To: Design office
Subject: Small CNC router with stand, for hire and service

We place machines in sign shops, joineries and school workshops, and look after them there. We want to build our own small CNC router on a stand, 60 a year, to cut wood, plastics and some aluminium.

The tool must travel 600 x 600 x 150 mm. Work and waste board together are up to 40 mm thick and weigh up to 40 kg. With a side load of 200 N at the bit, the bit should give no more than 0.4 mm. We need 3.5 m/min across the table and 2.5 m/min up and down. The spindle must take our ER20 collets and give 2 kW and at least 20,000 rpm. Allow 4 kg beside it for a dust shoe.

Floor space is tight: 1.25 x 1.25 m including all movement, and 1.75 m high. The control box may stand next to that. Everything together must stay under 225 kg, as two people bring it in on a pallet truck. Floors are out by up to 20 mm.

Sites have 230 V single phase on a 32 A IEC 60309 socket. The machine is to be rated at 3.2 kW and IP20. Rooms reach 35 °C and are full of fine dust. The customer's computer connects by USB.

Our technicians work alone. They must be able to change an axis motor on site without lining up the axis again. The emergency stop must halt everything, the head must not sink when power goes, and nothing may restart by itself.

Our workshop does sheet metal and welding, with some milling. The mill takes parts about a metre long, but no complete frame. The press brake can't fold a deep, closed channel.

The designer's answer:

## What the cut asks of the machine

The governing load is 200 N sideways at the bit, at full depth and at the end of the beam. The upright axis also lifts its own slide and spindle, about 10 kg, and 4 kg of dust shoe: 200 + 14 × 9.81 = 337 N. The table carries 40 kg, or 392 N.

The machine's Y axis runs along the stand, X along the beam, and Z upright.

## Fitting 600 mm of travel into 1.25 m

| Choice | Taken | Alternative, and why it loses |
|---|---|---|
| What moves | Gantry over a fixed table | A 600 table moving 600 sweeps 1,200, which leaves 50 for clamps and ends |
| Drive | Ball screw 16 x 5, direct | Belt on a 20-tooth, 5 mm pulley: a 3 N m stepper's 1.5 N m at low speed / 0.0159 m = 94 N, under half the cut |
| Gantry drive | One central screw under the table | Two outer screws need a fourth motor, or a belt, to keep them in step |
| Beam | Two tubes, rails 223 apart | One tube with rails 120 apart loads the lower rail with 737 N instead of 489 N |
| Straight rails | Milled rail tubes, bolted on shims | Milling the welded stand: it doesn't fit on the mill |

The gantry's two columns stand outside the table. A channel under the table ties them together, and the screw pulls at its middle. A cut at the end of the beam twists the gantry by 200 × 0.3 = 60 N m. The blocks, 180 apart on each of two rails, take that as 60 / 0.18 / 2 = 167 N.

## Keeping the bit still

The bit works 322 below the lower X rail. With 223 between rails, the lower one sees 200 × 545 / 223 = 489 N. The gap between the tubes also houses the X screw and the drag chain.

The spindle is let into the slide, so its axis lies only 37 in front of the slide's back. This also brings a full 600 of gantry travel over the flat of the table. The slide is 25 thick, because the slot leaves only two 40 wide legs to carry the spindle.

The table is 4.76 plate, with its ends bent down as the walls it stands on. The plate alone, with its ends free to tilt, would sag about 5 mm under 392 N at midspan. Two 25.4 x 38.1 tubes welded below bring that under 0.4 mm, before the fences are counted.

## Rails that stay straight after welding

Each Y rail lies on a seat welded to a 63.5 tube. The seat and its shoulder are milled after the last weld. Three M8 then hold each tube to the stand, with shims to bring both seats into one plane. The beam is welded complete, and both X seats are milled in one clamping. The tubes are 915 long and the beam 906, within the mill's metre.

## One drive for three axes

A 3 N m stepper still gives about 0.8 N m at 800 rpm. Thrust is 0.9 × 2π × 0.8 / 0.005 = 905 N.

| Axis | Needed | Available | Speed |
|---|---|---|---|
| Y, X | 200 N, plus friction and acceleration | 905 N | 4 m/min |
| Z | 337 N, plus friction | 905 N | 3 m/min |

Peak thrust at low speed is about 1,700 N. Even with a 12 mm core and pinned ends, the longest screw buckles at π² × 210,000 × 1,018 / 825² = 3,100 N. Such a core would whip near 2,100 rpm, far above 800.

Two angular contact bearings take the thrust in an aluminium housing, which also centres the motor. The housing has fixings of its own, so the motor comes off and the screw stays in line. The long screws have a ball bearing at the far end, free to slide as they grow with heat.

A ball screw can run back, so Z has a spring brake. Holding 14 kg takes 137 × 0.005 / 2π = 0.11 N m; the brake gives 2 N m.

## What each piece is made from

At 60 a year, drill and welding jigs are the only special tooling.

| Pieces | Material | Process, and what it asks |
|---|---|---|
| Stand, rail and beam tubes, bearers | S235 tube | Sawn, drilled, welded; the rail tubes get milled cable slots, the end rails a vent hole |
| Rail seats | S235 flat bar | Milled after welding; X seats end 10 short of the end trays for the cutter |
| Bosses | S235 round bar | Sawn, welded in, tapped |
| Table, fences, tie, columns, gussets, trays, brackets, straps | S235, 3.04 to 4.76 | Laser, bent with inside radius equal to thickness |
| Pads, motor plate, plugs, strips, caps | S235 plate | Laser; threads tapped in a jig |
| Covers, panels, drive boxes, shelf, shims | DC01, 0.91 to 1.9 | Laser, bent where needed; one side of the front hood is welded on, as the brake can't close it |
| Housings, shoes, carriage, slide, risers, clamp, posts, stop blocks | 6061-T6 | Milled; floating and nut housings get their bore and locating faces in one clamping |
| Bearing caps; spacers | 6061-T6; C45 | Turned |
| Striker | 6061-T6 | Sawn, drilled |
| Backplate; interface board | 5052-H32; FR4 | Laser; circuit board |

Guides, screws, bearings, motors, spindle, chains, feet and electrics are bought. The air-cooled ER20 spindle gives 0.88 N m at 24,000 rpm, which is 2.2 kW.

## Power, dust and stopping

The control box holds the inverter, three stepper drivers and two supplies. About 250 W of heat leaves through filtered air. At an estimated 55 m³/h the air warms by 14 K.

The stop button opens both channels of a safety relay. The axis drives lose power, the Z brake closes and the inverter brakes the spindle. Three seconds later the inverter loses its mains too. Only a separate reset button re-arms the circuit.

Moving cables pass through two drag chains. Fully bent, their pins lie on a radius of 31 / (2 sin 22.5°) = 40.5. A 6.5 cable lying 3.8 inside that bends at 5.6 diameters, so the cable must be high-flex and rated for 5.

## Building and servicing it

1. Weld and coat the stand; shim and bolt on the rail tubes.
2. Fit rails, blocks, tie, Y screw and columns.
3. Lower the table between the columns, over tie and screw, and shim its end walls.
4. Pin and bolt on the beam, then fit the X axis, carriage, Z axis and spindle.
5. Lay the cables, test the stop circuit and close the covers.

To change a motor, take off its cover, loosen the coupling through the housing, and remove four screws and a plug. On Z, both head covers come off. First let the slide down onto its stops, as the brake leaves with the motor, and undo the brake's lead.

## Check against the brief

| Target | Verdict |
|---|---|
| 600 x 600 x 150 travel | Y met with 606 between switches; X and Z are drawn at just 600 and 150, so their switches have to be set to the sensors' real range and the travel measured |
| 1.25 x 1.25 x 1.75 m | Met without the guard: 1,128 x 1,036 with the gantry at both ends; 1,561 high, about 1,585 on raised feet |
| Under 225 kg | Estimated at 200 kg without the guard; to be weighed |
| Pallet truck | Met on raised feet: 80 + 24 = 104 below the rails, for usual forks 85 high |
| 40 mm of work and board | Met: straps hold 48, with 6.5 of thread in the nut |
| 40 kg on the table | Met: the two bearers alone see 392 × 916 / 4 / 4,000 = 22 N/mm², against a yield of 235 |
| 0.4 mm at 200 N | Not shown yet. With the 12 mm bit: estimate 0.33, and the bit's own bending adds 200 × 39³ / (3 × 210,000 × 1,018) = 0.02, so 0.35; the give of guides, columns, beam and slide has to be worked out at full depth, then tested. A 6 mm bit would add 0.02 × 2⁴, or 0.30 before rounding, and give 0.63, a miss: it may take only 200 × 0.4 / 0.63 = 127 N, and the buyer must say which bits need the full 200 N |
| 3.5 and 2.5 m/min | 4 and 3 by calculation; to be tested |
| 2 kW, 20,000 rpm, ER20 | Met: 2.2 kW, 24,000 rpm |
| 4 kg dust shoe | Met by thrust and brake |
| Floor out by 20 mm | Met: feet give about 24 up and 29 down |
| 230 V, 32 A socket, 3.2 kW | Rated so, about 26 A at full load; to be tested |
| IP20, 35 °C, dust | To be tested; the box's air reaches 35 + 14 = 49 °C, and the ratings of its electrics have to be checked for that |
| USB connection | Met |
| Motor change without alignment | Met on all three axes |
| Stop, no sinking, no restart | Provided; to be tested |

These weak spots stay open:

- There are no guards round the cutter, so the need for safe use is missed. The machine must get its own guard, strong enough to stop a broken bit, with door switches in the stop circuit and locks that hold until the spindle has run down; it has to be worked out to fit the 1.25 m and the 25 kg still free. The model that follows doesn't yet have this guard, and can't be released without it.
- The steppers have no encoders, so lost steps go unnoticed. We must ask the buyer whether to fit motors with encoders.
- X and Z have no travel to spare between their switches. If an X switch fails at full depth, the 12 mm bit can just touch a fence, so the fences must move outward.
- The tool doesn't reach the rear third of the table, and a full 600 board covers every slot in front of its rear edge. Its front must be held through the waste board; if that doesn't suit the buyer's work, the table needs other slots.
- A bit standing more than 43 out of the collet can reach the steel table. A gauge for setting it has to be added.
- The gantry's first natural frequency is estimated at 15 Hz, so the controller has yet to be set to limit acceleration to 500 mm/s², which leans the gantry by 500 / (2π × 15)² = 0.06.
- With the gantry at either end, the machine is estimated to tip at about 16°, or under a push of 250 N at the head's top. For this the feet stand 355 from the middle, on brackets that reach onto the legs; at 279, with the brackets on the foot rails alone, it would tip at 10° or 160 N. Centre the gantry and strap the machine down for moving. A safe stand with the guard on is still missed: whether the feet must reach out farther has to be worked out with the gantry at either end, for a push at the guard's top, before release.

design.py (build123d, millimetres) builds the pieces and their assembly, and ends with product, the parts list, where each made piece names the folder of its shop programs. Part 1 of 5:

FILE: design.py
"""Moving-gantry CNC router, 600 x 600 x 150, on a welded stand, with its control box.

The gantry (machine axis Y) runs along x, the carriage (machine axis X) along y. The spindle faces -x.
"""
import contextlib
import math

from build123d import *


# Sheet gauges; every bend has an inside radius of one thickness
THIN, LIGHT, MID, PLATE, HEAVY = 1.21, 1.9, 3.04, 4.76, 6.35

# Metric screws
PITCH = {2.5: 0.45, 3: 0.5, 4: 0.7, 5: 0.8, 6: 1, 8: 1.25, 16: 2}
CORE = {2.5: 2.05, 3: 2.5, 4: 3.3, 5: 4.2, 6: 5, 8: 6.8}
CLEAR = {3: 3.4, 4: 4.5, 5: 5.5, 6: 6.6, 8: 9, 16: 17.5}
SINK = {4: 8, 5: 10, 6: 11}  # counterbores
CAP_HEAD = {2.5: 4.5, 3: 5.5, 4: 7, 5: 8.5, 6: 10, 8: 13}
BUTTON_HEAD = {3: 5.7, 4: 7.6, 5: 9.5, 6: 10.5, 8: 14}
KEY = {2.5: 2, 3: 2.5, 4: 3, 5: 4, 6: 5, 8: 6}
WASHER = {3: (7, 0.5), 4: (9, 0.8), 5: (12, 1), 6: (14, 1.6), 8: (16, 1.6)}  # captive washers: diameter, thickness
FLANGE_NUT = {3: (5.5, 8, 3.7), 4: (7, 10, 4.65), 6: (10, 14.2, 6)}  # flats, flange, height
RIVET_HOLE, RIVET_L, RIVET_HEAD = {5: 7}, {5: 12}, 0.6  # blind rivet nuts in the thin tube walls
PIN_D, PIN_L, PIN_DEEP, DOWEL_D, DOWEL_L = 5, 20, 13, 6, 16  # spring pins and dowels set the axes square to each other

# Stand
STAND_L, STAND_W, STAND_LOW, STAND_TOP = 926, 660, 80, 501
TUBE, TUBE_WALL = 76.2, 1.6
CROSS_L = 850
LEG_X, LEG_Y = (STAND_L - TUBE) / 2, (STAND_W - TUBE) / 2
LEG_H = STAND_TOP - TUBE - STAND_LOW
SIDE_L, END_L = STAND_L - 2 * TUBE, STAND_W - 2 * TUBE
PANEL_H, PANEL_T, PANEL_GAP, PANEL_SET, PANEL_EDGE = LEG_H - TUBE, 0.91, 2, 4, 10
SIDE_PITCH, END_PITCH = 232, 140  # panel screws
STRIP_W, STRIP_SHORT = 18, 24  # strips behind the panels
VENT = 6  # lets the air out of closed tubes as they are welded

# Feet
FOOT_X, FOOT_OUT, FOOT_D, FOOT_H = 354.9, 38, 70, 120  # each bracket reaches from the foot rail onto the leg, over a seam that is ground flush
BRACKET_W, BRACKET_D, BRACKET_H, BRACKET_EARS, BRACKET_Z = 88, 64, 40, 176, 82
BRACKET_PITCH, BRACKET_BOLT = 140, 22
BOSS_D, BOSS_HOLE, BOSS_THREAD = 15.875, 16, 24  # the brackets' bolts go into bosses that span both walls of the tube
FOOT_NUT_H = 14.8

# Profile guides to ISO 12090: rail width, rail height, screw, its hole, counterbore and depth; block height, width, length, hole pitches
GUIDE = {20: dict(w=20, h=17.5, m=5, hole=6, sink=9.5, deep=8.5, top=30, wide=44, long=77.5, steel=50.5, along=36, across=32),
         15: dict(w=15, h=15, m=4, hole=4.5, sink=7.5, deep=5.3, top=28, wide=34, long=61.4, steel=39.4, along=26, across=26)}
RAIL_PITCH, BLOCK_GAP = 60, 4.4

# Y guides
RAIL_TUBE, RAIL_TUBE_WALL, RAIL_Y = 63.5, 2.1, 273
INSIDE_X = STAND_L / 2 - PLATE  # inner faces of the table's end walls
OVAL_X, OVAL_DOWN, OVAL = 413, 9, (44, 20)
PLUG_T, PLUG_PITCH, PLUG_PLAY = 9.53, 36, 0.6  # tapped plugs on the floor of the tube ends
RAIL_SHIM, RAIL_SHIM_AT, RAIL_BOLTS, RAIL_BOSS = (50, 70), 5, (-350, 0, 350), (22, 14)  # the tubes are shimmed level and bolted from below
SET_SLOT, ACCESS_D = 10, 18  # room to set what an M8 holds; a way for its washer and key
RAIL_TUBE_Z = STAND_TOP + THIN
PLUG_Z = RAIL_TUBE_Z + (RAIL_TUBE - PLUG_PLAY) / 2
WALL_SHIM, WALL_SHIM_AT, SHIM_T = (72, 76), 9, 0.91  # the table drops over the tubes with room to spare, and is shimmed to suit
TUBE_END = INSIDE_X - SHIM_T
Y_RAIL_L, Y_SEAT_W, Y_SEAT_T = 910, 25.4, 5.5
SEAT_BAR = 7.938  # what is left of the bar beside each rail is its datum shoulder
Y_RAIL_Z = RAIL_TUBE_Z + RAIL_TUBE + Y_SEAT_T

# Table
TABLE_Z, TABLE_W, APRON, APRON_Y = 682, 612, 32, 293
KEYHOLE_PITCH, KEYHOLE_L, KEYHOLE_EYE, KEYHOLE_W = (203, 155), 111, 24, 8
BEARER, BEARER_L, BEARER_Y = (25.4, 38.1, 1.6), 880, KEYHOLE_PITCH[1]
FENCE_L, FENCE_H, FENCE_SLOT_Z = 904, 40, 29
FENCE_Y = 310 + MID
FENCE_SLOTS, FENCE_BOLTS = ((255, 44), (349, 32)), (260, 338)  # the bolts wait beyond the bit's reach
STRAP_W, STRAP_TOE, STRAP_ANGLE, STRAP_SLOT, STRAP_X, STRAP_STACK = 40, 48, 35, 7, 267, 4
LONG_STRAP, SHORT_STRAP = 106, 70
LONG_BOLTS, SHORT_BOLTS = (300, 335), (282, 312)
CLAMP_BOLT_L, T_NUT, T_NUT_NECK = 60, (13, 6), (7.7, 4)  # T-slot nut to DIN 508, M6 x 8; with it a strap holds up to 48 of work and waste board

# The table's end walls, drive boxes and chain shelf
END_WALL_W, END_WALL_R = 836, 80
BOX_W, BOX_H, BOX_TOP, BOX_RIM, BOX_EAR = 96, 92, 678, 26, 20
MOTOR_BOX_L, BEARING_BOX_L, BOX_SCREWS = 90, 47, (22, 70)
SHELF_L, SHELF_W, SHELF_H, SHELF_Y, SHELF_Z = 894, 69, 22, 410, STAND_TOP + RIVET_HEAD
SHELF_BOLT, SHELF_HOLES = (436, 368), (-11, 411)
TIE_MOUNTS, TIE_MOUNT_Y, TIE_EYE = (-376, -20, 360), 316, 8.5

# Gantry, as it stands on its rails
GANTRY_X = 64  # middle of the cross tie
TIE_W, TIE_L, TIE_H, TIE_NOTCH = 282, 818, 24, (30, 7)
Y_BLOCK_PITCH = 180
CHAIN_NOTCH = 46  # tie and pad are cut back to the column, so that the chain passes at the rear wall
PAD_W, PAD_IN, PAD_OUT = 248, 245, 405
PAD_Z = Y_RAIL_Z + GUIDE[20]["top"]
TIE_Z = PAD_Z + HEAVY + PLATE
COLUMN_X, COLUMN_Y, COLUMN_W, COLUMN_D, COLUMN_LIP = 105, 325, 142, 75, 30
BEAM_Z = 985
COLUMN_H = BEAM_Z - TIE_Z
COLUMN_SLOT, COLUMN_SLOT_Z, COLUMN_RELIEF = (40, 12), 95, (11, 2)
COLUMN_COVER_W, COLUMN_COVER_H, COLUMN_NOTCH = 120, 366, (28, 43)
COLUMN_SCREW_PITCH, COLUMN_SCREWS = 106, (48, 324)
SHOE_W, SHOE_H, SHOE_L = 31.75, 44.45, COLUMN_W - 2 * PLATE - 0.6  # blocks in the column ends
SHOE_Y = PLATE + SHOE_W / 2
SHOE_BOLTS, SHOE_ENDS, SHOE_SIDES, SHOE_SIDE_Z = 60, (15, 33), 24, 22
GUSSET_W, GUSSET_HOLE = 46, 29
LOW_GUSSET = dict(leg=101, notch=41, holes=(58, 86))
HIGH_GUSSET = dict(leg=128, notch=46, holes=(61, 108))
LOW_GUSSET_Y, HIGH_GUSSET_X = 67, 59  # outer faces, from the column's inner face and middle
SIGN, SIGN_Z, SIGN_HOLES = (128, 50), 177, (114, 38)

# Beam: two tubes between two end trays
BEAM_L, BEAM_FRONT, BEAM_TOP = 810, 45, 1265
LOWER_TUBE = (152.4, 50.8, PLATE)  # its floor takes the bolts of shoes and gussets
X_RAIL_L, X_SEAT_W, X_SEAT_T, X_BLOCK_PITCH = 790, 19.05, 5, 120  # the seats end short of the trays, for the cutter to run out
X_RAILS = (BEAM_Z + LOWER_TUBE[1] / 2, BEAM_TOP - RAIL_TUBE / 2)
X_SCREW_Z, X_STOP_X, X_BUFFER_Z, X_SWITCH_Z = 1105, 28, 1041, 1062
RISER_Y, RISER_D = 380, 30  # cable way from the column into the beam
BEAM_REAR = BEAM_FRONT + LOWER_TUBE[0]
BEAM_COVER_FRONT, BEAM_COVER_LOW, BEAM_SCREW_PITCH = 42, 993, 210
BEAM_SCREW_X, BEAM_SCREW_Z = 57, 1001
BEAM_COVER_AT = (BEAM_REAR, BEAM_TOP + RIVET_HEAD)
END_COVER, END_COVER_AT, END_COVER_Y = (206, 308, 99), (106, 1134), 518
END_SCREW_PITCH, END_SCREW_Y, END_COVER_HOLE = 186, 441, (20, 458, 16)
TRAY_DEEP, TRAY_TAB, LEAD_HOLE = 48, 40, 14
GROMMET_WALL, GROMMET_LIP = 2, (0.7, 1.5)
TRAY_EARTHS, WALL_EARTH = ((165, 1140), (175, 1115)), (-150, 560)  # earth screws of gantry and table
JUNCTION_AT, STRIP = (150, 1190), (63, 16.5, 13)  # terminal strip

# Drive, the same on all three axes; z runs along the screw from its shoulder, away from the motor
LEAD, SCREW_D, JOURNAL, JOURNAL_L, DRIVE_END, DRIVE_END_L = 5, 16, 12, 36, 10, 15
MOTOR_FACE, MOTOR_S, MOTOR_L, MOTOR_FLANGE, BRAKE_L = -76, 60, 85, 5, 40
ROTOR_D, SOCKET_OUT, SOCKET_L, PLUG_L = 32, 38, 14, 18
NEMA_PITCH, NEMA_PILOT, MOTOR_SHAFT = 47.14, 38.1, 8  # NEMA 23 face
HOUSING_S, HOUSING_SEAT, HOUSING_FRONT = 57.15, 28, -4
HOUSING_BACK = MOTOR_FACE + PLATE
SPIGOT, SPIGOT_L, SPIGOT_HOLE, SET_HOLE = 46, 4.5, 47.5, 6.6  # each housing shifts 0.75 on its plate, to be set in line with the nut
WINDOW, WINDOW_Z, HOUSING_SCREWS = (32, 38, 7), -47, (44, -14)
EARS_W, EAR_T, EAR_R, EAR_SCREWS = 88.9, 16, 6.35, (74, 14)  # the ears hold the housing to its plate, with or without the motor
FIXED_BEARING, FLOAT_BEARING = (12, 28, 8), (10, 26, 8)  # 7001 and 6000
SPACER_D, SPACER_L, SHOULDER_D, CHAMBER_Z = 16, 5, 23, -25
BEARING_FLOOR = -SPACER_L - 2 * FIXED_BEARING[2]
CAP_D, CAP_T, CAP_BORE, CAP_PCD = 48, 5, 17, 38
CAP_GAP, HOUSING_EDGE = 0.3, 1.5  # the cap seats on the bearings, clear of the housing
CAP_Z = HOUSING_FRONT + CAP_GAP
FLOAT_T, FLOAT_L, LOCK_NUT_H = 12, 26, 8
COUPLING_D, COUPLING_L, COUPLING_Z, COUPLING_SCREW = 25, 30, -38, 8.5
KEY_WAY, KEY_WAY_AT = 8, (-COUPLING_SCREW, COUPLING_Z - 5 * COUPLING_L / 6)  # under the table the key reaches the motor's hub from the side
NUT_D, NUT_L, NUT_FLANGE, NUT_FLANGE_T, NUT_FLATS, NUT_PCD = 28, 40, 48, 10, 40, 38  # ball nut to DIN 69051
NUT_ANGLES = (0, 45, 135, 180, 225, 315)
NUT_W, NUT_BACK, NUT_SCREWS = 56, 22, (44, 24)
NUT_HIGH, NUT_LOW = 33, 23  # screw axis over the nut housing's foot: Y and X; Z
Y_THREAD, X_THREAD, Z_THREAD = 825, 718, 230
Y_SCREW_Z = TIE_Z + NUT_HIGH
BUFFER_D, BUFFER_H, BUFFER_STEEL, BUFFER_PAD = 15, 12, 10, (9, 8)  # the pad gives 2, then the steel body takes the drive
SWITCH_L, SWITCH_OUT = 42, 8  # a switch trips 2 ahead of the pad, and stands 2 behind the steel
Y_STOP_Z, Y_BUFFER_Y, Y_WAY = 596, 24, -29

# Head; heights from the carriage plate's lower edge, depths from its back face
HEAD_Y, HEAD_Z = 142, 875
HEAD_X = BEAM_FRONT - X_SEAT_T - GUIDE[15]["top"]
CARRIAGE_W, CARRIAGE_T, CARRIAGE_R = 196, 15.88, 5
Z_RAIL_L, Z_RAIL_PITCH, Z_SHOULDER = 400, 120, 398
STOP_W, STOP_H, STOP_D, STOP_AT, STOP_SIDES = 34, 25, 48, 39, (11, -9)
STOPS = (STOP_H / 2, 1.5 * STOP_H + Z_RAIL_L)
STOP_PIN_IN = 8  # a spring pin in line with each buffer, so deep in the plate, keeps its block from turning
CARRIAGE_H = Z_SHOULDER - HOUSING_BACK
X_DOWEL_OUT, Z_DOWEL_OUT, Z_DOWELS_AT = 6, 3.5, (75, 315)  # the plate hangs on the upper X blocks by two dowels; the near Z rail lies against two more
DUCT_W, DUCT_DEEP, DUCT_R, DUCT_LOW, DUCT_NOTCH = 30, 10, 8.5, 288, 13  # the cables rise in a covered groove, behind all that moves
DUCT_SLOT, DUCT_SLOT_AT, PLATE_SLOT, PLATE_SLOT_AT = (44, 26), 313, (28, 14), 5  # its two ends
DUCT_COVER, DUCT_COVER_AT, DUCT_SCREWS = (54, 116), 341, (42, 96)
LEAD_GROOVE, LEAD_GROOVE_AT = (5, 4), -83.5  # the lower Z switch's lead rises in it, under the far post
CLIP_REACH, CLIP_R, CLIP_T, POST_CLIP = 10, 4.75, 1.5, 535  # two clips hold the spindle's cable in a loop of radius 40
PLATE_EARTHS, COVER_EARTH, COVER_EARTH_AT = ((-46, -12), (-46, -28), (-46, -44)), 545, {"rear": -35, "front": 70}  # earth screws of the head
STRIKER_L, STRIKER_H, STRIKER_D, STRIKER_PITCH = 182, 38.1, 25.4, 40
STRIKER_AT = (X_BUFFER_Z + X_SWITCH_Z) / 2 - HEAD_Z
MOTOR_PLATE, MOTOR_PLATE_BACK, MOTOR_PLATE_PITCH, HEAD_JUNCTION = (110, 130), 54, 96, 36
HEAD_W, HEAD_TOP, HEAD_FRONT, HEAD_SEAM, HEAD_BACK = 207, 686, 218, 17, 73
FRONT_COVER_LOW, REAR_COVER_LOW = 85, 455
POST, POST_LOW, POST_TOP = 22.225, 40, 675
POST_AT = HEAD_W / 2 - THIN - POST / 2
POST_SCREWS, COVER_SCREWS = (60, 245, 461), (125, 325, 493, 639)

# Z slide; heights from its lower edge
SLIDE_AT, SLIDE_W, SLIDE_H, SLIDE_T, SLIDE_FORK = 67, 160, 334, 25, (64, 28)
SPINDLE_SLOT, REGISTER = (80, 200), (88, 80)  # the spindle is let into the slide, which brings all of Y's 600 over the table
RISER_W, RISER_L, RISER_T, RISER_LIP, RISER_PINS, Z_BLOCK_PITCH = 40, 222, 23, 3, 100, 158
RISER_AT, Z_NUT_AT, RISER_SINK, NUT_SINK = SLIDE_H - RISER_L / 2, 273, 6.9, 7.9
SLIDE_BACK = CARRIAGE_T + GUIDE[15]["top"] + RISER_T
SPINDLE_D, SPINDLE_L, SPINDLE_OUT, SPINDLE_FREE = 80, 200, 12, 23  # so much of the body is free for a dust shoe
CLAMP_T, CLAMP_R, CLAMP_EAR, CLAMP_SLIT, CLAMP_PINCH, PINCH_PITCH = 70, 52, (32, 69), 2, 61, 40
CLAMP_FOOT, CLAMP_SCREWS, CLAMP_PLAY, CLAMP_FILLET = (150, 16), (134, 46), 0.05, 8.5
COLLET_Z, CUTTER_D, CUTTER_L, CUTTER_OUT = -50, 12, 65, 39  # at full depth the collet nut passes over the fences

# Drag chains
LINK, LINK_H, LINK_W, LINK_CHEEK, LINK_PIN, LINK_BAR, LINK_BEND = 31, 24, 36, 3, 6, (10, 2.5), 45
CHAIN_Y, CHAIN_START, CHAIN_STILL = 362, -62, 5
Y_CHAIN = (0,) * 12 + (18, 61, 102, 114, 128, 152, 158, 161, 161)  # heading of each link
X_CHAIN = (0,) * 8 + (18, 54, 90, 126, 162) + (180,) * 3
X_CHAIN_X, X_CHAIN_START = 148, 9
ANCHOR_HOLES = (4, 16)
CHAIN_PLAY, PIVOT_D, PIVOT_L = 0.3, 8, 38
HANGER_H, HANGER_L, HANGER_W, HANGER_SLOT = 44, 37, 32, 4
HANGER_OUT, HANGER_Z = CHAIN_Y + LINK_W / 2 + CHAIN_PLAY + MID, TIE_Z + sum(LOW_GUSSET["holes"]) / 2
ARM_H, ARM_AT, ARM_FOOT, ARM_HOLES = 28, 4, 44, (20, 36)

# The cables' loose loop, from the Y chain to the control box, and their way round the column
LOOP = ((-135, -363, 534), (-213, -372, 551), (-301, -390, 556), (-372, -415, 545), (-422, -443, 497), (-443, -456, 407), (-456, -462, 312), (-304, -462, 294),
        (-186, -457, 289), (-102, -452, 250), (-76, -447, 198), (-110, -442, 143), (-185, -437, 123), (-255, -432, 146), (-306, -430, 192), (-355, -440, 150))
ROUND_COLUMN = ((186, -364, 652), (186, -434, 634), (COLUMN_X, -440, 636), (COLUMN_X, -RISER_Y, 636))
WRAP_R, WRAP_PITCH, WRAP_W, WRAP_T = 8.65, 24, 17, 0.8

# Control box
CABINET, CABINET_AT, CABINET_TURN = (355, 175, 552), (-495, -675, 0), 54
CABINET_WALL, CABINET_R, CABINET_LID = 3, 14, 20
CORNER_POCKET, RIB = (48, 76, 18, 22), (2, 1.5)
RIB_ROWS, RIB_COLUMNS, RIB_RINGS = (251, 231, 221, 211), (157, 150, 143), (39, 16, 7)
GLANDS = ((50, 118, 25), (50, 186, 20), (50, 272, 25), (112, 300, 16))  # from the back, from the floor, thread
GLAND_GRIP = {25: 18, 20: 11, 16: 5}
STOP_BOX, STOP_BOX_AT, STOP_BOX_PITCH, STOP_BOX_THREAD, STOP_GUARD = (68, 54), (115, 212), 44, 10, 52
MAIN_SWITCH_AT, SWITCH_BLOCK, RESET_AT, RESET_BLOCK = (115, 120), 42, (60, 110), (30, 40, 49)  # on the far side
FAN_AT, VENT_AT, FAN_S, FAN_T, FAN_PITCH = (90, 231), (90, 410), 120, 38, 105  # the air comes in low and leaves high, both on the side away from the chips
FILTER_S, FILTER_T, FILTER_D, MAT_T, LOUVRE_T, FILTER_SINK = 130, 14, 116, 8, 4, 6
BACKPLATE, BACKPLATE_AT, BACKPLATE_HOLES = (300, 480), 24, (264, 456)
INVERTER, INVERTER_AT = (85, 150, 112), (93, 98)  # 100 is free above and below it
RESISTOR, RESISTOR_AT = (40, 100, 20), (-45, 0)
DRIVER, DRIVERS_AT = (34, 118, 76), ((-130, 150), (-87, 150), (-44, 150))
SUPPLY, SUPPLY_AT, SUPPLY_PITCH = (30, 215, 115), (18, 110), 150  # 30 is free before its fan
DIN_L, DIN_AT, DIN_HOLES = 230, (0, -122), 216
BREAKER, CONTACTOR, SAFETY_RELAY, SMALL_SUPPLY = (36, 85, 70), (45, 77, 85), (22.5, 90, 85), (52, 90, 58)
DIN_UNITS, DIN_SHOULDER, DRIVER_PLUG = {"Breaker": 85, "spindle Contactor": 43, "drive Contactor": -3, "Safety relay": -38, "Control supply": -77}, 48, 10
BOARD, BOARD_HOLES, BOARD_LIFT = (100, 56, 1.6), (92, 48), 8
BOARD_AT, CONTROLLER_AT = (-45, -205), (70, -205)
EARTHS = {"mains": (-82, -30), "gantry": (-97, -30), "table": (-112, -30), "inverter": (117, -30), "supply": (0, -30)}
LUG_L, LUG_T = 17, 0.8
BOARD_PLUGS = {"Supply": (2, 34, 22), "Fan": (3, 19, 22), "Status": (5, -2, 22), "Y switch": (4, -27, 22), "Machine": (7, -22, -22), "Controller": (8, 22, -22)}  # poles, and where
POLE_PITCH, HEADER_H, BOARD_PLUG_H = 3.5, 10, 22

X, Y, Z = Vector(1, 0, 0), Vector(0, 1, 0), Vector(0, 0, 1)
LOW, HIGH = (Align.CENTER, Align.CENTER, Align.MIN), (Align.CENTER, Align.CENTER, Align.MAX)
SIDES = (-1, 1)


def at(point, z=Z, x=None):
    """A place whose z axis points along z."""
    z = Vector(z)
    return Plane(origin=Vector(*point), x_dir=x or (Y if abs(z.X) > 0.9 else X), z_dir=z).location


def facing(out, points):
    return [at(p, out) for p in points]


def row(pitch, count):
    return [pitch * (k - (count - 1) / 2) for k in range(count)]


def four(across, along, x=0, y=0):
    return [(x + a, y + b) for a in row(across, 2) for b in row(along, 2)]


def ring(diameter, angles):
    return [(diameter / 2 * math.cos(math.radians(a)), diameter / 2 * math.sin(math.radians(a))) for a in angles]


def on(z, points):
    return [(x, y, z) for x, y in points]


def rail_holes(length):
    return row(RAIL_PITCH, int((length - 14) // RAIL_PITCH) + 1)


def pins(start, headings):
    """The pins of a drag chain in its plane: along, up."""
    found = [start]
    for heading in headings:
        found.append((found[-1][0] + LINK * math.cos(math.radians(heading)), found[-1][1] + LINK * math.sin(math.radians(heading))))
    return found


Y_PINS = pins((CHAIN_START, SHELF_Z + LIGHT + LINK_H / 2), Y_CHAIN)
X_PINS = pins((X_CHAIN_START, BEAM_Z + LOWER_TUBE[1] + LINK_H / 2), X_CHAIN)

# Hole patterns that two pieces share
NEMA = four(NEMA_PITCH, NEMA_PITCH)
CAP_HOLES = ring(CAP_PCD, (0, 90, 180, 270))
TIE_BLOCK_HOLES = [p for x, y in four(Y_BLOCK_PITCH, 2 * RAIL_Y) for p in four(GUIDE[20]["along"], GUIDE[20]["across"], x, y)]
TIE_SHOE_HOLES = four(SHOE_BOLTS, 2 * (COLUMN_Y + SHOE_Y), COLUMN_X - GANTRY_X)
TIE_GUSSET_HOLES = [(COLUMN_X - COLUMN_W / 2 - GANTRY_X - h, s * (COLUMN_Y + LOW_GUSSET_Y - GUSSET_HOLE)) for s in SIDES for h in LOW_GUSSET["holes"]]
TIE_NUT_HOLES = four(NUT_SCREWS[1], NUT_SCREWS[0])
TIE_SHOE_PINS = [(COLUMN_X - GANTRY_X, s * (COLUMN_Y + SHOE_Y)) for s in SIDES]
TIE_BLOCK_PINS = [(x, -RAIL_Y - (GUIDE[20]["wide"] + PIN_D) / 2) for x in row(Y_BLOCK_PITCH, 2)]  # they bear on the near blocks' datum faces
EAR_HOLES = [(x, EAR_SCREWS[1]) for x in row(EAR_SCREWS[0], 2)]
BOSSES = row(2 * FOOT_X - BRACKET_PITCH, 2)  # in the foot rail; each bracket's other boss lies in the leg
GUSSET_BOLTS = [(COLUMN_X + x, s * (COLUMN_Y - along)) for s in SIDES for along in HIGH_GUSSET["holes"] for x in row(2 * (HIGH_GUSSET_X - GUSSET_HOLE), 2)]
X_BLOCKS = [(u, z - HEAD_Z) for z in X_RAILS for u in row(X_BLOCK_PITCH, 2)]
X_BLOCK_HOLES = [p for block in X_BLOCKS for p in four(GUIDE[15]["along"], GUIDE[15]["across"], *block)]
X_NUT_HOLES = four(NUT_SCREWS[1], NUT_SCREWS[0], -NUT_L / 2, X_SCREW_Z - HEAD_Z)
Z_RAIL_HOLES = [(u, STOP_H + Z_RAIL_L / 2 + w) for u in row(Z_RAIL_PITCH, 2) for w in rail_holes(Z_RAIL_L)]
X_DOWELS = [(u, w + (GUIDE[15]["wide"] + DOWEL_D) / 2) for u, w in X_BLOCKS[2:]]
Z_DOWELS = [((Z_RAIL_PITCH + GUIDE[15]["w"] + DOWEL_D) / 2, w) for w in Z_DOWELS_AT]
DUCT_HOLES = four(*DUCT_SCREWS, 0, DUCT_COVER_AT)
STOP_HOLES = [(u, w) for w in STOPS for u in row(Z_RAIL_PITCH, 2)]
STOP_PINS = [(u + STOP_SIDES[0], w) for u, w in STOP_HOLES]
Z_HOUSING_HOLES = [(u, Z_SHOULDER - HOUSING_SCREWS[1]) for u in row(HOUSING_SCREWS[0], 2)]
POST_HOLES = [(s * POST_AT, w) for s in SIDES for w in POST_SCREWS]
STRIKER_HOLES = [(u, STRIKER_AT) for u in row(STRIKER_PITCH, 2)]
ARM_Z = X_PINS[-1][1] - HEAD_Z
ARM_FOOT_HOLES = [(-ARM_AT - h, ARM_Z) for h in ARM_HOLES]
RISER_HOLES = [p for w in row(Z_BLOCK_PITCH, 2) for p in four(GUIDE[15]["across"], GUIDE[15]["along"], 0, w)]
SLIDE_RISER_HOLES = [(u + a, RISER_AT + b) for u in row(Z_RAIL_PITCH, 2) for a, b in RISER_HOLES]
SLIDE_NUT_HOLES = four(*NUT_SCREWS, 0, Z_NUT_AT)
SLIDE_CLAMP_HOLES = four(*CLAMP_SCREWS, 0, CLAMP_T / 2)
SLIDE_PINS = four(Z_RAIL_PITCH, RISER_PINS, 0, RISER_AT)
SLIDE_CLIP = (Z_RAIL_PITCH / 2, RISER_AT + Z_BLOCK_PITCH / 2)
FRONT_COVER = (HEAD_TOP - FRONT_COVER_LOW, HEAD_FRONT - HEAD_SEAM)
FRONT_COVER_HOLES = [(w - FRONT_COVER_LOW, HEAD_FRONT - CARRIAGE_T - POST / 2) for w in COVER_SCREWS]
JUNCTION_HOLES = row(48, 2)
UNIT_HOLES = [(x, y + s * (size[1] / 2 + 6)) for size, (x, y) in ((INVERTER, INVERTER_AT), (RESISTOR, RESISTOR_AT), *((DRIVER, p) for p in DRIVERS_AT)) for s in SIDES]
SUPPLY_HOLES = [(0, y) for y in row(SUPPLY_PITCH, 2)]
SUPPLY_SCREWS = [(SUPPLY_AT[0], SUPPLY_AT[1] + y) for _, y in SUPPLY_HOLES]
DIN_SCREWS = [(DIN_AT[0] + x, DIN_AT[1]) for x in row(DIN_HOLES, 2)]
LID_HOLES = four(CABINET[0] - 24, CABINET[2] - 26)
STOP_BOX_HOLES = [(STOP_BOX_AT[0], STOP_BOX_AT[1] + up) for up in row(STOP_BOX_PITCH, 2)]
STANDOFFS = four(*BOARD_HOLES, *BOARD_AT) + four(*BOARD_HOLES, *CONTROLLER_AT)


# ---------------------------------------------------------------- features

def drill(out, points, d, depth):
    """Holes into a face that looks along out."""
    with Locations(*facing(out, points)):
        Cylinder(d / 2, depth, align=HIGH, mode=Mode.SUBTRACT)


def tap(out, points, m, depth):
    """Blind tapped holes: the thread, and the drill's run-out beyond it."""
    drill(out, points, m, depth)
    drill(out, points, CORE[m], depth + 2 * PITCH[m])


def counterbore(out, points, m, sink, depth):
    drill(out, points, CLEAR[m], depth)
    drill(out, points, SINK[m], sink)


def bent(points, t):
    """Section of a bent strip: one face runs through the points, with the metal on its left."""
    corners = [Vector(*p) for p in points]
    ways = [(b - a).normalized() for a, b in zip(corners, corners[1:])]
    lefts = [Z.cross(w) for w in (ways[0], *ways, ways[-1])]
    other = [c + (a + b) * (t / (1 + a.dot(b))) for c, a, b in zip(corners, lefts, lefts[1:])]
    with BuildSketch() as strip:
        Polygon(*corners, *other[::-1], align=None)
        for k in range(1, len(corners) - 1):
            outer, inner = (corners[k], other[k]) if ways[k - 1].cross(ways[k]).Z > 0 else (other[k], corners[k])
            fillet(strip.vertices().sort_by_distance(outer)[0], 2 * t)
            fillet(strip.vertices().sort_by_distance(inner)[0], t)
    return strip.sketch


def flange(start, end, out, up, height, t, ears=(0, 0), corner=0):
    """A wall bent square toward up from the edge start to end of a sheet's underside. Ears widen it above the bend."""
    start, end = Vector(*start), Vector(*end)
    if up.cross(end - start).dot(out) < 0:
        start, end, ears = end, start, ears[::-1]
    length = (end - start).length
    with BuildPart() as wall:
        with BuildSketch(Plane.YZ):
            with Locations((0, 2 * t)):
                Circle(2 * t)
                Circle(t, mode=Mode.SUBTRACT)
            Rectangle(2 * t, 2 * t, align=Align.MIN, mode=Mode.INTERSECT)
        extrude(amount=length)
        with BuildSketch(Plane.XZ.offset(-2 * t)) as face:
            with Locations((-ears[0], 2 * t)):
                Rectangle(length + sum(ears), height - 2 * t, align=Align.MIN)
            if corner:
                fillet(face.vertices().group_by(Axis.Y)[-1], corner)
        extrude(amount=t)
    return wall.part.moved(at(start, up, (end - start).normalized()))


def pan(x0, x1, y0, y1, deep, t, open_side=False, short=0):
    """A folded box standing on z = 0, with closed corners. With open_side it has no wall at x0, and its long walls end short of there."""
    with BuildPart() as box:
        first = x0 if open_side else x0 + 2 * t
        with Locations((first, y0 + 2 * t)):
            Box(x1 - 2 * t - first, y1 - y0 - 4 * t, t, align=Align.MIN)
        for y, out in ((y0 + 2 * t, -Y), (y1 - 2 * t, Y)):
            add(flange((first + short, y, 0), (x1 - 2 * t, y, 0), out, Z, deep, t, (0 if open_side else 2 * t, 2 * t)))
        for x, out in ((x1 - 2 * t, X), (first, -X))[:1 if open_side else 2]:
            add(flange((x, y0 + 2 * t, 0), (x, y1 - 2 * t, 0), out, Z, deep, t, (t - 0.2, t - 0.2)))
    return box.part


def tube(w, h, wall, length):
    """Hollow section along x."""
    with BuildPart() as stock:
        with BuildSketch(Plane.YZ):
            RectangleRounded(w, h, 2 * wall)
            RectangleRounded(w - 2 * wall, h - 2 * wall, wall, mode=Mode.SUBTRACT)
        extrude(amount=length / 2, both=True)
    return stock.part


def blank(w, h, t, corner, holes=(), d=0):
    """A flat plate about the origin, lying on z = 0."""
    with BuildPart() as plate:
        with BuildSketch():
            RectangleRounded(w, h, corner)
        extrude(amount=t)
        if holes:
            drill(Z, on(t, holes), d, t)
    return plate.part


def turned(*profile):
    """A solid of revolution about z, from points (radius, z)."""
    with BuildPart() as round_part:
        with BuildSketch(Plane.XZ):
            Polygon(*profile, align=None)
        revolve(axis=Axis.Z)
    return round_part.part


def hexagon(flats, low, high):
    """A nut's or head's hexagon with chamfered corners."""
    with BuildPart() as prism:
        with BuildSketch(Plane.XY.offset(low)):
            RegularPolygon(flats / 2, 6, major_radius=False)
        extrude(amount=high - low)
        edge = min(0.06 * flats, (high - low) / 4)
        add(turned((0, low), (0.49 * flats, low), (0.6 * flats, low + edge), (0.6 * flats, high - edge), (0.49 * flats, high), (0, high)), mode=Mode.INTERSECT)
    return prism.part


def lead_in(part, radius, z, size=0.5):
    """Chamfers the round edge of that radius at that height."""
    chamfer([e for e in part.edges().filter_by(GeomType.CIRCLE) if abs(e.radius - radius) < 1e-3 and abs(e.arc_center.Z - z) < 1e-3 and e.bounding_box().size.Z < 1e-3], size)


# ---------------------------------------------------------------- stand

def make_leg():
    with BuildPart() as leg:
        add(tube(TUBE, TUBE, TUBE_WALL, LEG_H))
        drill(Z, [(BRACKET_Z + BRACKET_BOLT - STAND_LOW - LEG_H / 2, 0, TUBE / 2)], BOSS_HOLE, TUBE)
    return leg.part


def make_foot_rail():
    with BuildPart() as rail:
        add(tube(TUBE, TUBE, TUBE_WALL, SIDE_L))
        height = BRACKET_Z + BRACKET_BOLT - STAND_LOW - TUBE / 2
        drill(-Y, [(x, -TUBE / 2, height) for x in BOSSES], BOSS_HOLE, TUBE)
    return rail.part


def boss(length, thread):
    """Its tapped end lies at z = 0."""
    with BuildPart() as bar:
        Cylinder(BOSS_D / 2, length, align=HIGH)
        tap(Z, [(0, 0, 0)], 8, thread)
    return bar.part


def make_foot_boss():
    return boss(TUBE, BOSS_THREAD)


def make_rail_boss():
    return boss(*RAIL_BOSS)


def make_top_rail():
    with BuildPart() as rail:
        add(tube(TUBE, TUBE, TUBE_WALL, SIDE_L))
        bolts = [(x, LEG_Y - RAIL_Y) for x in RAIL_BOLTS]
        drill(Z, on(TUBE / 2, bolts), SET_SLOT, TUBE_WALL)
        drill(-Z, on(-TUBE / 2, bolts), ACCESS_D, TUBE_WALL)
    return rail.part


def make_end_rail():
    with BuildPart() as rail:
        add(tube(TUBE, TUBE, TUBE_WALL, END_L))
        drill(-Z, [(0, 0, -TUBE / 2)], VENT, TUBE_WALL)
    return rail.part


def make_cross_tube():
    with BuildPart() as cross:
        add(tube(TUBE, TUBE, TUBE_WALL, CROSS_L - 2 * LIGHT))
        drill(Z, [(s * SHELF_BOLT[1], LEG_X - SHELF_BOLT[0], TUBE / 2) for s in SIDES], RIVET_HOLE[5], TUBE_WALL)  # the shelf fits either side
    return cross.part


def make_tube_cap():
    return blank(TUBE, TUBE, LIGHT, 2 * TUBE_WALL)


def panel_strip(opening, pitch):
    return blank(opening - 2 * STRIP_SHORT, STRIP_W, PLATE, 2, [(x, PANEL_EDGE - STRIP_W / 2) for x in row(pitch, 4)], 4)  # M4


def make_side_strip():
    return panel_strip(SIDE_L, SIDE_PITCH)


def make_end_strip():
    return panel_strip(END_L, END_PITCH)


def panel_holes(pitch):
    return [(x, s * (PANEL_H / 2 - PANEL_EDGE)) for s in SIDES for x in row(pitch, 4)]


def make_side_panel():
    return blank(SIDE_L - 2 * PANEL_GAP, PANEL_H - 2 * PANEL_GAP, PANEL_T, 6, panel_holes(SIDE_PITCH), 5)


def make_end_panel():
    return blank(END_L - 2 * PANEL_GAP, PANEL_H - 2 * PANEL_GAP, PANEL_T, 6, panel_holes(END_PITCH), 5)


def make_foot_bracket():
    """A floor between two cheeks, whose ears lie against the stand at y = 0."""
    t, half = PLATE, BRACKET_W / 2
    with BuildPart() as bracket:
        with Locations((0, -BRACKET_D, 0)):
            Box(BRACKET_W - 4 * t, BRACKET_D - 0.5, t, align=(Align.CENTER, Align.MIN, Align.MIN))
        add(flange((half - 2 * t, -BRACKET_D, 0), (half - 2 * t, -3 * t, 0), X, Z, BRACKET_H, t, (0, t)))
        fillet(bracket.edges().filter_by(Axis.X).group_by(Axis.Z)[-1].sort_by(Axis.Y)[0], 20)
        add(flange((half - t, -2 * t, 2 * t), (half - t, -2 * t, BRACKET_H), Y, X, BRACKET_EARS / 2 - half + t, t))
        with Locations((half + 2 * t, -t, 0)):
            Box(BRACKET_EARS / 2 - half - 2 * t, t, 2 * t, align=Align.MIN)
        fillet(bracket.edges().filter_by(Axis.Y).group_by(Axis.X)[-1], 8)
        drill(-Y, [(BRACKET_PITCH / 2, -t, BRACKET_BOLT)], CLEAR[8], t)
        mirror(about=Plane.YZ)
        drill(Z, [(0, -FOOT_OUT, t)], CLEAR[16], t)
    return bracket.part


def make_rail_tube():
    with BuildPart() as rail:
        add(tube(RAIL_TUBE, RAIL_TUBE, RAIL_TUBE_WALL, 2 * TUBE_END))
        with BuildSketch(Plane.XZ):  # cable ways
            with Locations((-OVAL_X, -OVAL_DOWN), (OVAL_X, -OVAL_DOWN)):
                SlotOverall(*OVAL)
        extrude(amount=RAIL_TUBE, both=True, mode=Mode.SUBTRACT)
        drill(Z, [(x, 0, RAIL_TUBE / 2) for x in rail_holes(Y_RAIL_L)], 6, RAIL_TUBE_WALL)  # room for the tap under each rail screw
        drill(-Z, [(x, 0, -RAIL_TUBE / 2) for x in RAIL_BOLTS], BOSS_HOLE, RAIL_TUBE_WALL)
    return rail.part


def rail_seat(length, w, t, size):
    """The rail is pushed against the shoulder on its +y side."""
    with BuildPart() as seat:
        Box(length, w, SEAT_BAR, align=LOW)
        with Locations((0, GUIDE[size]["w"] / 2, t)):
            Box(length, w, SEAT_BAR, align=(Align.CENTER, Align.MAX, Align.MIN), mode=Mode.SUBTRACT)
        drill(Z, [(x, 0, t) for x in rail_holes(length)], GUIDE[size]["m"], t)
    return seat.part


def make_y_rail_seat():
    return rail_seat(Y_RAIL_L, Y_SEAT_W, Y_SEAT_T, 20)


def make_tube_plug():
    side = RAIL_TUBE - 2 * RAIL_TUBE_WALL - PLUG_PLAY
    return blank(side, side, PLUG_T, 4, [(x, 0) for x in row(PLUG_PITCH, 2)], 8)  # M8


def shim(size, offset, t, bolts):
    """Slotted toward -y, so that it is changed with its bolts in place."""
    with BuildPart() as plate:
        with BuildSketch():
            with Locations((0, offset)):
                RectangleRounded(*size, 4)
            with Locations(*[(x, -size[1] / 2) for x in bolts]):
                SlotCenterToCenter(size[1], CLEAR[8], rotation=90, mode=Mode.SUBTRACT)
        extrude(amount=t)
    return plate.part


def make_rail_shim():
    return shim(RAIL_SHIM, RAIL_SHIM_AT, THIN, [0])


def make_wall_shim():
    return shim(WALL_SHIM, WALL_SHIM_AT, SHIM_T, row(PLUG_PITCH, 2))


def drive_holes(centre, out, floating=False):
    """What a drive housing or a floating housing needs of its plate."""
    drill(out, [centre], SPIGOT_HOLE, PLATE)
    drill(out, [Plane(at(centre, out)).from_local_coords(p) for p in NEMA], 5 if floating else SET_HOLE, PLATE)  # M5 for a floating housing


def drive_box(length):
    """Lies on its top, with its ears against the table's end wall at x = 0."""
    t, half = THIN, BOX_W / 2
    with BuildPart() as box:
        add(pan(0.5, length, -half, half, BOX_H, t, open_side=True, short=2 * t - 0.5))
        for s in SIDES:
            add(flange((2 * t, s * (half - t), 4 * t), (2 * t, s * (half - t), BOX_H), -X, Y * s, BOX_EAR + t, t, corner=4))
        drill(X, [(t, s * (BOX_W + BOX_EAR + 2) / 2, z) for s in SIDES for z in BOX_SCREWS], CLEAR[5], t)
        with BuildSketch():  # the open top and its mitres
            Rectangle(length - BOX_RIM, BOX_W - 2 * BOX_RIM, align=(Align.MIN, Align.CENTER))
            for s in SIDES:
                with Locations(Location((length - BOX_RIM, s * (half - BOX_RIM)), s * 45)):
                    SlotOverall(2 * BOX_RIM + 4, 1.3)
        extrude(amount=t, mode=Mode.SUBTRACT)
    return box.part


def make_motor_box():
    return drive_box(MOTOR_BOX_L)


def make_bearing_box():
    return drive_box(BEARING_BOX_L)


def make_shelf():
    """Its outer face lies at y = 0."""
    with BuildPart() as shelf:
        extrude(Plane.YZ * bent([(0, SHELF_H), (0, 0), (SHELF_W, 0)], LIGHT), amount=SHELF_L / 2, both=True)
        drill(Z, [(s * SHELF_BOLT[0], SHELF_Y - SHELF_BOLT[1], LIGHT) for s in SIDES], CLEAR[5], LIGHT)
        drill(Z, [(CHAIN_START + x, SHELF_Y - CHAIN_Y, LIGHT) for x in ANCHOR_HOLES], CLEAR[3], LIGHT)
        drill(-Y, [(x, 0, SHELF_H - 9) for x in SHELF_HOLES], 4.5, LIGHT)
    return shelf.part


# ---------------------------------------------------------------- table

def make_table():
    """One plate, lying on its top face: its ends are bent down as the walls that it stands on."""
    t, high = PLATE, TABLE_Z - STAND_TOP
    x, y = STAND_L / 2 - 2 * t, TABLE_W / 2
    with BuildPart() as table:
        with BuildSketch():
            Rectangle(2 * x, 2 * y)
            with GridLocations(*KEYHOLE_PITCH, 4, 4):
                Rectangle(KEYHOLE_L, KEYHOLE_W, mode=Mode.SUBTRACT)
                with GridLocations(KEYHOLE_L, 1, 2, 1):
                    Circle(KEYHOLE_EYE / 2, mode=Mode.SUBTRACT)
        extrude(amount=t)
        for s in SIDES:
            add(flange((s * x, -y, 0), (s * x, y, 0), X * s, Z, high, t, (END_WALL_W / 2 - y,) * 2))
        fillet([e for e in table.edges().filter_by(Axis.X) if abs(e.center().Y) > END_WALL_W / 2 - 1 and e.center().Z < high / 2], END_WALL_R)
        for s in SIDES:
            wall = lambda across, z: (s * STAND_L / 2, -across, TABLE_Z - z)
            drive_holes(wall(0, Y_SCREW_Z), X * s, floating=s < 0)
            drill(X * s, [wall(r * RAIL_Y + p, PLUG_Z) for r in SIDES for p in row(PLUG_PITCH, 2)], SET_SLOT, t)
            drill(X * s, [wall(r * (BOX_W + BOX_EAR + 2) / 2, BOX_TOP - down) for r in SIDES for down in BOX_SCREWS], 5, t)  # M5 for the box
            drill(X * s, [wall(Y_BUFFER_Y, Y_STOP_Z)], 4, t)  # M4 for the buffer
            drill(X * s, [wall(0, Y_STOP_Z)], 8, t)  # M8 x 1 for the limit switch
            drill(X * s, [wall(Y_WAY, Y_STOP_Z)], RISER_D, t)  # cable way
        drill(X, [(STAND_L / 2, across, TABLE_Z - Y_SCREW_Z - up) for across, up in EAR_HOLES], SET_HOLE, t)
        drill(-X, [(-STAND_L / 2, -WALL_EARTH[0], TABLE_Z - WALL_EARTH[1])], 4, t)  # M4 for the earth wire
    return table.part


def make_bearer():
    return tube(*BEARER, BEARER_L)


def make_fence():
    """Its outer face lies at y = 0, the table's top at z = 0. It steps in under the table, and runs on down as the apron."""
    under, apron = -PLATE - MID, FENCE_Y - APRON_Y
    with BuildPart() as fence:
        extrude(Plane.YZ * bent([(0, FENCE_H), (0, under), (apron, under), (apron, -APRON)], MID), amount=FENCE_L / 2, both=True)
        fillet(fence.edges().filter_by(Axis.Y).group_by(Axis.Z)[-1], 10)
        with BuildSketch(Plane.XZ):
            for x, length in FENCE_SLOTS:
                with Locations((-x, FENCE_SLOT_Z), (x, FENCE_SLOT_Z)):
                    SlotOverall(length, 7)
        extrude(amount=-MID, mode=Mode.SUBTRACT)
    return fence.part


def strap(length):
    """A clamp strap with its toe turned up at x = 0."""
    with BuildPart() as clamp:
        toe = ring(2 * STRAP_TOE, [180 - STRAP_ANGLE])[0]
        extrude(Plane.XZ * bent([toe, (0, 0), (length, 0)], PLATE), amount=STRAP_W / 2, both=True)
        with BuildSketch():
            SlotCenterPoint((length / 2 - 6, 0), (length - 12, 0), STRAP_SLOT)
        extrude(amount=3 * PLATE, mode=Mode.SUBTRACT)
        with BuildSketch(Plane.XY.rotated((0, STRAP_ANGLE, 0))):
            SlotCenterPoint((-5, 0), (-16, 0), STRAP_SLOT)
        extrude(amount=3 * PLATE, mode=Mode.SUBTRACT)
    return clamp.part


def make_long_strap():
    return strap(LONG_STRAP)


def make_short_strap():
    return strap(SHORT_STRAP)


# ---------------------------------------------------------------- gantry

def chain_notch(y, top):
    """Opens the rear edge in the chain's lane, which lies at y."""
    with BuildSketch(Plane.XY.offset(top)) as notch:
        with Locations((COLUMN_X + COLUMN_W / 2 - GANTRY_X, y)):
            RectangleRounded(TIE_W, CHAIN_NOTCH, 4, align=(Align.MIN, Align.CENTER))
    return notch.sketch


def make_cross_tie():
    """A channel under the table; its top face lies at z = 0."""
    t, half = PLATE, TIE_W / 2
    with BuildPart() as tie:
        extrude(Plane.XZ * bent([(half, -TIE_H), (half, 0), (-half, 0), (-half, -TIE_H)], t), amount=TIE_L / 2, both=True)
        with Locations((0, -RAIL_Y, -TIE_H), (0, RAIL_Y, -TIE_H)):  # the flanges step over the rails
            Box(TIE_W, *TIE_NOTCH, align=LOW, mode=Mode.SUBTRACT)
        drill(Z, on(0, TIE_BLOCK_HOLES + TIE_NUT_HOLES), CLEAR[5], t)
        drill(Z, on(0, TIE_GUSSET_HOLES), CLEAR[6], t)
        drill(Z, on(0, TIE_SHOE_HOLES), CLEAR[8], t)
        drill(Z, on(0, TIE_SHOE_PINS + TIE_BLOCK_PINS), PIN_D, t)
        extrude(chain_notch(-CHAIN_Y, 0), amount=-TIE_H, mode=Mode.SUBTRACT)
    return tie.part

def make_pad():
    middle = (PAD_IN + PAD_OUT) / 2
    with BuildPart() as pad:
        add(blank(PAD_W, PAD_OUT - PAD_IN, HEAVY, 3))
        for holes, d in ((TIE_BLOCK_HOLES, 6.5), (TIE_SHOE_HOLES, CLEAR[8]), (TIE_SHOE_PINS + TIE_BLOCK_PINS, PIN_D), (TIE_GUSSET_HOLES, 6)):  # M6 for the gusset
            drill(Z, [(x, -y - middle, HEAVY) for x, y in holes if y < 0], d, HEAVY)
        extrude(chain_notch(CHAIN_Y - middle, HEAVY), amount=-HEAVY, mode=Mode.SUBTRACT)
    return pad.part


def make_column():
    """A lipped channel; its inner face lies at y = 0."""
    t, half = PLATE, COLUMN_W / 2
    with BuildPart() as column:
        extrude(bent([(COLUMN_LIP - half, COLUMN_D), (-half, COLUMN_D), (-half, 0), (half, 0), (half, COLUMN_D), (half - COLUMN_LIP, COLUMN_D)], t), amount=COLUMN_H, dir=Z)
        drill(-Y, [(x, 0, z) for x in row(SHOE_SIDES, 2) for z in (SHOE_SIDE_Z, COLUMN_H - SHOE_SIDE_Z)], CLEAR[6], t)
        drill(-Y, [(s * (HIGH_GUSSET_X - GUSSET_HOLE), 0, COLUMN_H - h) for s in SIDES for h in HIGH_GUSSET["holes"]], CLEAR[6], t)
        drill(-Y, [(x, 0, z) for x, z in four(*SIGN_HOLES, 0, SIGN_Z)], 4, t)  # M4
        for s in SIDES:
            drill(X * s, [(s * half, SHOE_Y, z) for z in (SHOE_ENDS[0], COLUMN_H - SHOE_ENDS[1])], CLEAR[6], t)
            drill(X * s, [(s * half, LOW_GUSSET_Y - GUSSET_HOLE, h) for h in LOW_GUSSET["holes"]], CLEAR[6], t)  # gusset or chain hanger
        drill(Y, [(x, COLUMN_D, z) for x in row(COLUMN_SCREW_PITCH, 2) for z in COLUMN_SCREWS], 5, t)  # M5
        with BuildSketch(Plane.XZ):
            with Locations((0, COLUMN_SLOT_Z)):
                SlotOverall(*COLUMN_SLOT, rotation=90)
        extrude(amount=-t, mode=Mode.SUBTRACT)
        with Locations(*[(s * half, COLUMN_D) for s in SIDES]):  # reliefs at the foot of the lips' bends
            Box(2 * COLUMN_RELIEF[0], 2 * COLUMN_RELIEF[0], COLUMN_RELIEF[1], align=LOW, mode=Mode.SUBTRACT)
    return column.part


def make_column_cover():
    with BuildPart() as cover:
        with BuildSketch():
            with Locations((0, 1)):
                RectangleRounded(COLUMN_COVER_W, COLUMN_COVER_H, 5, align=(Align.CENTER, Align.MIN))
            SlotOverall(2 * COLUMN_NOTCH[1], COLUMN_NOTCH[0], rotation=90, mode=Mode.SUBTRACT)  # the cables go in here
        extrude(amount=THIN)
        drill(Z, [(x, z, THIN) for x in row(COLUMN_SCREW_PITCH, 2) for z in COLUMN_SCREWS], CLEAR[5], THIN)
    return cover.part


def make_shoe():
    with BuildPart() as shoe:
        Box(SHOE_L, SHOE_W, SHOE_H, align=LOW)
        chamfer(shoe.edges().filter_by(Axis.Z).group_by(Axis.Y)[0], 4)  # clears the column's bends
        tap(-Z, [(x, 0, 0) for x in row(SHOE_BOLTS, 2)], 8, 18)
        drill(-Z, [(0, 0, 0)], PIN_D, PIN_DEEP)
        tap(-Y, [(x, -SHOE_W / 2, SHOE_SIDE_Z) for x in row(SHOE_SIDES, 2)], 6, 16)
        for s in SIDES:
            tap(X * s, [(s * SHOE_L / 2, 0, z) for z in SHOE_ENDS], 6, 16)
    return shoe.part


def gusset(leg, notch, holes):
    """Stands in the corner of the planes x = 0 and z = 0, with its web's outer face at y = 0."""
    t = MID
    with BuildPart() as brace:
        with BuildSketch(Plane.XZ):
            Polygon((notch, 2 * t), (leg, 2 * t), (leg, 3 * t), (3 * t, leg), (2 * t, leg), (2 * t, notch), align=None)
        extrude(amount=-t)
        add(flange((notch, 0, 2 * t), (leg, 0, 2 * t), -Z, Y, GUSSET_W, t, corner=6))
        add(flange((2 * t, 0, notch), (2 * t, 0, leg), -X, Y, GUSSET_W, t, corner=6))
        drill(Z, [(h, GUSSET_HOLE, t) for h in holes], 7, t)
        drill(X, [(t, GUSSET_HOLE, h) for h in holes], 7, t)
    return brace.part


def make_low_gusset():
    return gusset(**LOW_GUSSET)


def make_high_gusset():
    return gusset(**HIGH_GUSSET)


def make_axis_plate():
    with BuildPart() as sign:
        add(blank(*SIGN, THIN, 6, four(*SIGN_HOLES), CLEAR[4]))
        with BuildSketch():  # arrows for the gantry's travel
            Polygon((16, -5), (38, -5), (38, -12), (54, 0), (38, 12), (38, 5), (16, 5), align=None)
            mirror(about=Plane.YZ)
        extrude(amount=THIN, mode=Mode.SUBTRACT)
    return sign.part


def make_chain_hanger():
    """Lies on the column's rear wall at x = 0; the chain hangs on its leg, whose outer face is y = 0."""
    with BuildPart() as hanger:
        extrude(bent([(0, HANGER_W), (0, 0), (HANGER_L, 0)], MID), amount=HANGER_H / 2, both=True)
        fillet(hanger.edges().filter_by(Axis.Y).group_by(Axis.X)[-1], 8)
        fillet(hanger.edges().filter_by(Axis.X).group_by(Axis.Y)[-1], 5)
        drill(X, [(MID, HANGER_OUT - COLUMN_Y - LOW_GUSSET_Y + GUSSET_HOLE, TIE_Z + h - HANGER_Z) for h in LOW_GUSSET["holes"]], CLEAR[6], MID)
        with BuildSketch(Plane.XZ):
            with Locations((Y_PINS[-1][0] - COLUMN_X - COLUMN_W / 2 + HANGER_SLOT / 2, Y_PINS[-1][1] - HANGER_Z)):
                SlotCenterToCenter(HANGER_SLOT, CLEAR[6])
        extrude(amount=-MID, mode=Mode.SUBTRACT)
    return hanger.part


def make_lower_tube():
    """Along x; its y runs from the beam's rear to its front."""
    w, h, wall = LOWER_TUBE
    middle = BEAM_FRONT + w / 2
    with BuildPart() as beam:
        add(tube(w, h, wall, BEAM_L))
        shoes = four(2 * (COLUMN_Y + SHOE_Y), SHOE_BOLTS, 0, middle - COLUMN_X)
        drill(-Z, on(-h / 2, shoes), CLEAR[8], wall)
        dowels = [(y, middle - COLUMN_X) for _, y in TIE_SHOE_PINS]
        drill(-Z, on(-h / 2, dowels), PIN_D, wall)
        drill(Z, on(h / 2, shoes + dowels), 15, wall)  # the shoes' bolts and pins and their driver pass here
        drill(Z, [(-RISER_Y, middle - COLUMN_X, h / 2)], RISER_D, h)
        drill(-Z, [(y, middle - x, -h / 2) for x, y in GUSSET_BOLTS], 6, wall)  # M6 for the gussets
        drill(Z, [(X_CHAIN_START + y, middle - X_CHAIN_X, h / 2) for y in ANCHOR_HOLES], 3, wall)  # M3
        drill(-Y, [(y, -w / 2, BEAM_SCREW_Z - X_RAILS[0]) for y in row(BEAM_SCREW_PITCH, 4)], 5, wall)  # M5 for the cover
        drill(Y, [(y, w / 2, 0) for y in rail_holes(X_RAIL_L)], 5, wall)  # room for the tap under each rail screw
    return beam.part


def make_upper_tube():
    half = RAIL_TUBE / 2
    with BuildPart() as beam:
        add(tube(RAIL_TUBE, RAIL_TUBE, RAIL_TUBE_WALL, BEAM_L))
        drill(Z, [(y, BEAM_FRONT + half - BEAM_SCREW_X, half) for y in row(BEAM_SCREW_PITCH, 4)], RIVET_HOLE[5], RAIL_TUBE_WALL)
        drill(Y, [(y, half, 0) for y in rail_holes(X_RAIL_L)], 5, RAIL_TUBE_WALL)  # room for the tap under each rail screw
    return beam.part


def make_x_rail_seat():
    return rail_seat(X_RAIL_L, X_SEAT_W, X_SEAT_T, 15)


def beam_tray(up):
    """An end of the beam, with flanges for its cover. Its inner face lies on z = 0; up is the sign of y that points upward."""
    t = PLATE
    x, y = END_COVER[0] / 2 - THIN - 2 * t, END_COVER[1] / 2 - THIN - 0.5 - 2 * t
    spot = lambda across, height: (across - END_COVER_AT[0], up * (height - END_COVER_AT[1]))
    with BuildPart() as tray:
        Box(2 * x, 2 * y, t, align=LOW)
        add(flange((x, t - y, 0), (x, y - t, 0), X, Z, TRAY_DEEP, t, corner=6))
        for s in SIDES:
            add(flange((t - x, s * y, 0), (x - t, s * y, 0), Y * s, Z, TRAY_DEEP, t, corner=6))
            add(flange((-x, s * END_SCREW_PITCH / 2 + TRAY_TAB / 2 * s, 0), (-x, s * (END_SCREW_PITCH / 2 - 9), 0), -X, Z, TRAY_DEEP, t, corner=6))
        for s in SIDES:
            drill(X * s, [(s * (x + 2 * t), along, END_SCREW_Y - BEAM_L / 2) for along in row(END_SCREW_PITCH, 2)], 5, t)  # M5
        drive_holes((*spot(HEAD_X + NUT_HIGH, X_SCREW_Z), t), Z, floating=up < 0)
        drill(Z, on(t, [spot(X_STOP_X, X_BUFFER_Z)]), 4, t)  # M4 for the buffer
        drill(Z, on(t, [spot(X_STOP_X, X_SWITCH_Z)]), 8, t)  # M8 x 1 for the limit switch
        drill(Z, on(t, [spot(BEAM_FRONT + RAIL_TUBE / 2, X_RAILS[1])]), LEAD_HOLE, t)  # the far switch's lead runs through the upper tube
        if up > 0:
            drill(Z, on(t, [spot(COLUMN_X, X_SCREW_Z)]), RISER_D, t)
            drill(Z, on(t, [spot(JUNCTION_AT[0] + across, JUNCTION_AT[1]) for across in JUNCTION_HOLES]), 2.5, t)  # M2.5
            drill(Z, on(t, [spot(*p) for p in TRAY_EARTHS]), 4, t)  # M4 for the earth wires
            drill(Z, on(t, [spot(HEAD_X + NUT_HIGH + rear, X_SCREW_Z + above) for above, rear in EAR_HOLES]), SET_HOLE, t)
    return tray.part


def make_motor_tray():
    return beam_tray(1)


def make_bearing_tray():
    return beam_tray(-1)


def make_beam_cover():
    """Its inner corner lies on the y axis."""
    rear, top = BEAM_COVER_AT
    deep, high = rear - BEAM_COVER_FRONT, top - BEAM_COVER_LOW
    with BuildPart() as cover:
        extrude(Plane.XZ * bent([(-deep, 0), (0, 0), (0, -high)], THIN), amount=BEAM_L / 2 - 1, both=True)
        drill(Z, [(BEAM_SCREW_X - rear, y, THIN) for y in row(BEAM_SCREW_PITCH, 4)], 6.6, THIN)
        drill(X, [(THIN, y, BEAM_SCREW_Z - top) for y in row(BEAM_SCREW_PITCH, 4)], 6.6, THIN)
    return cover.part


def make_end_cover():
    w, h, deep = END_COVER
    with BuildPart() as cover:
        add(pan(-w / 2, w / 2, -h / 2, h / 2, deep, THIN))
        for s in SIDES:
            drill(X * s, [(s * w / 2, y, END_COVER_Y - END_SCREW_Y) for y in row(END_SCREW_PITCH, 2)], 6.6, THIN)
        drill(-Y, [(END_COVER_HOLE[0] - END_COVER_AT[0], -h / 2, END_COVER_Y - END_COVER_HOLE[1])], END_COVER_HOLE[2], THIN)
    return cover.part
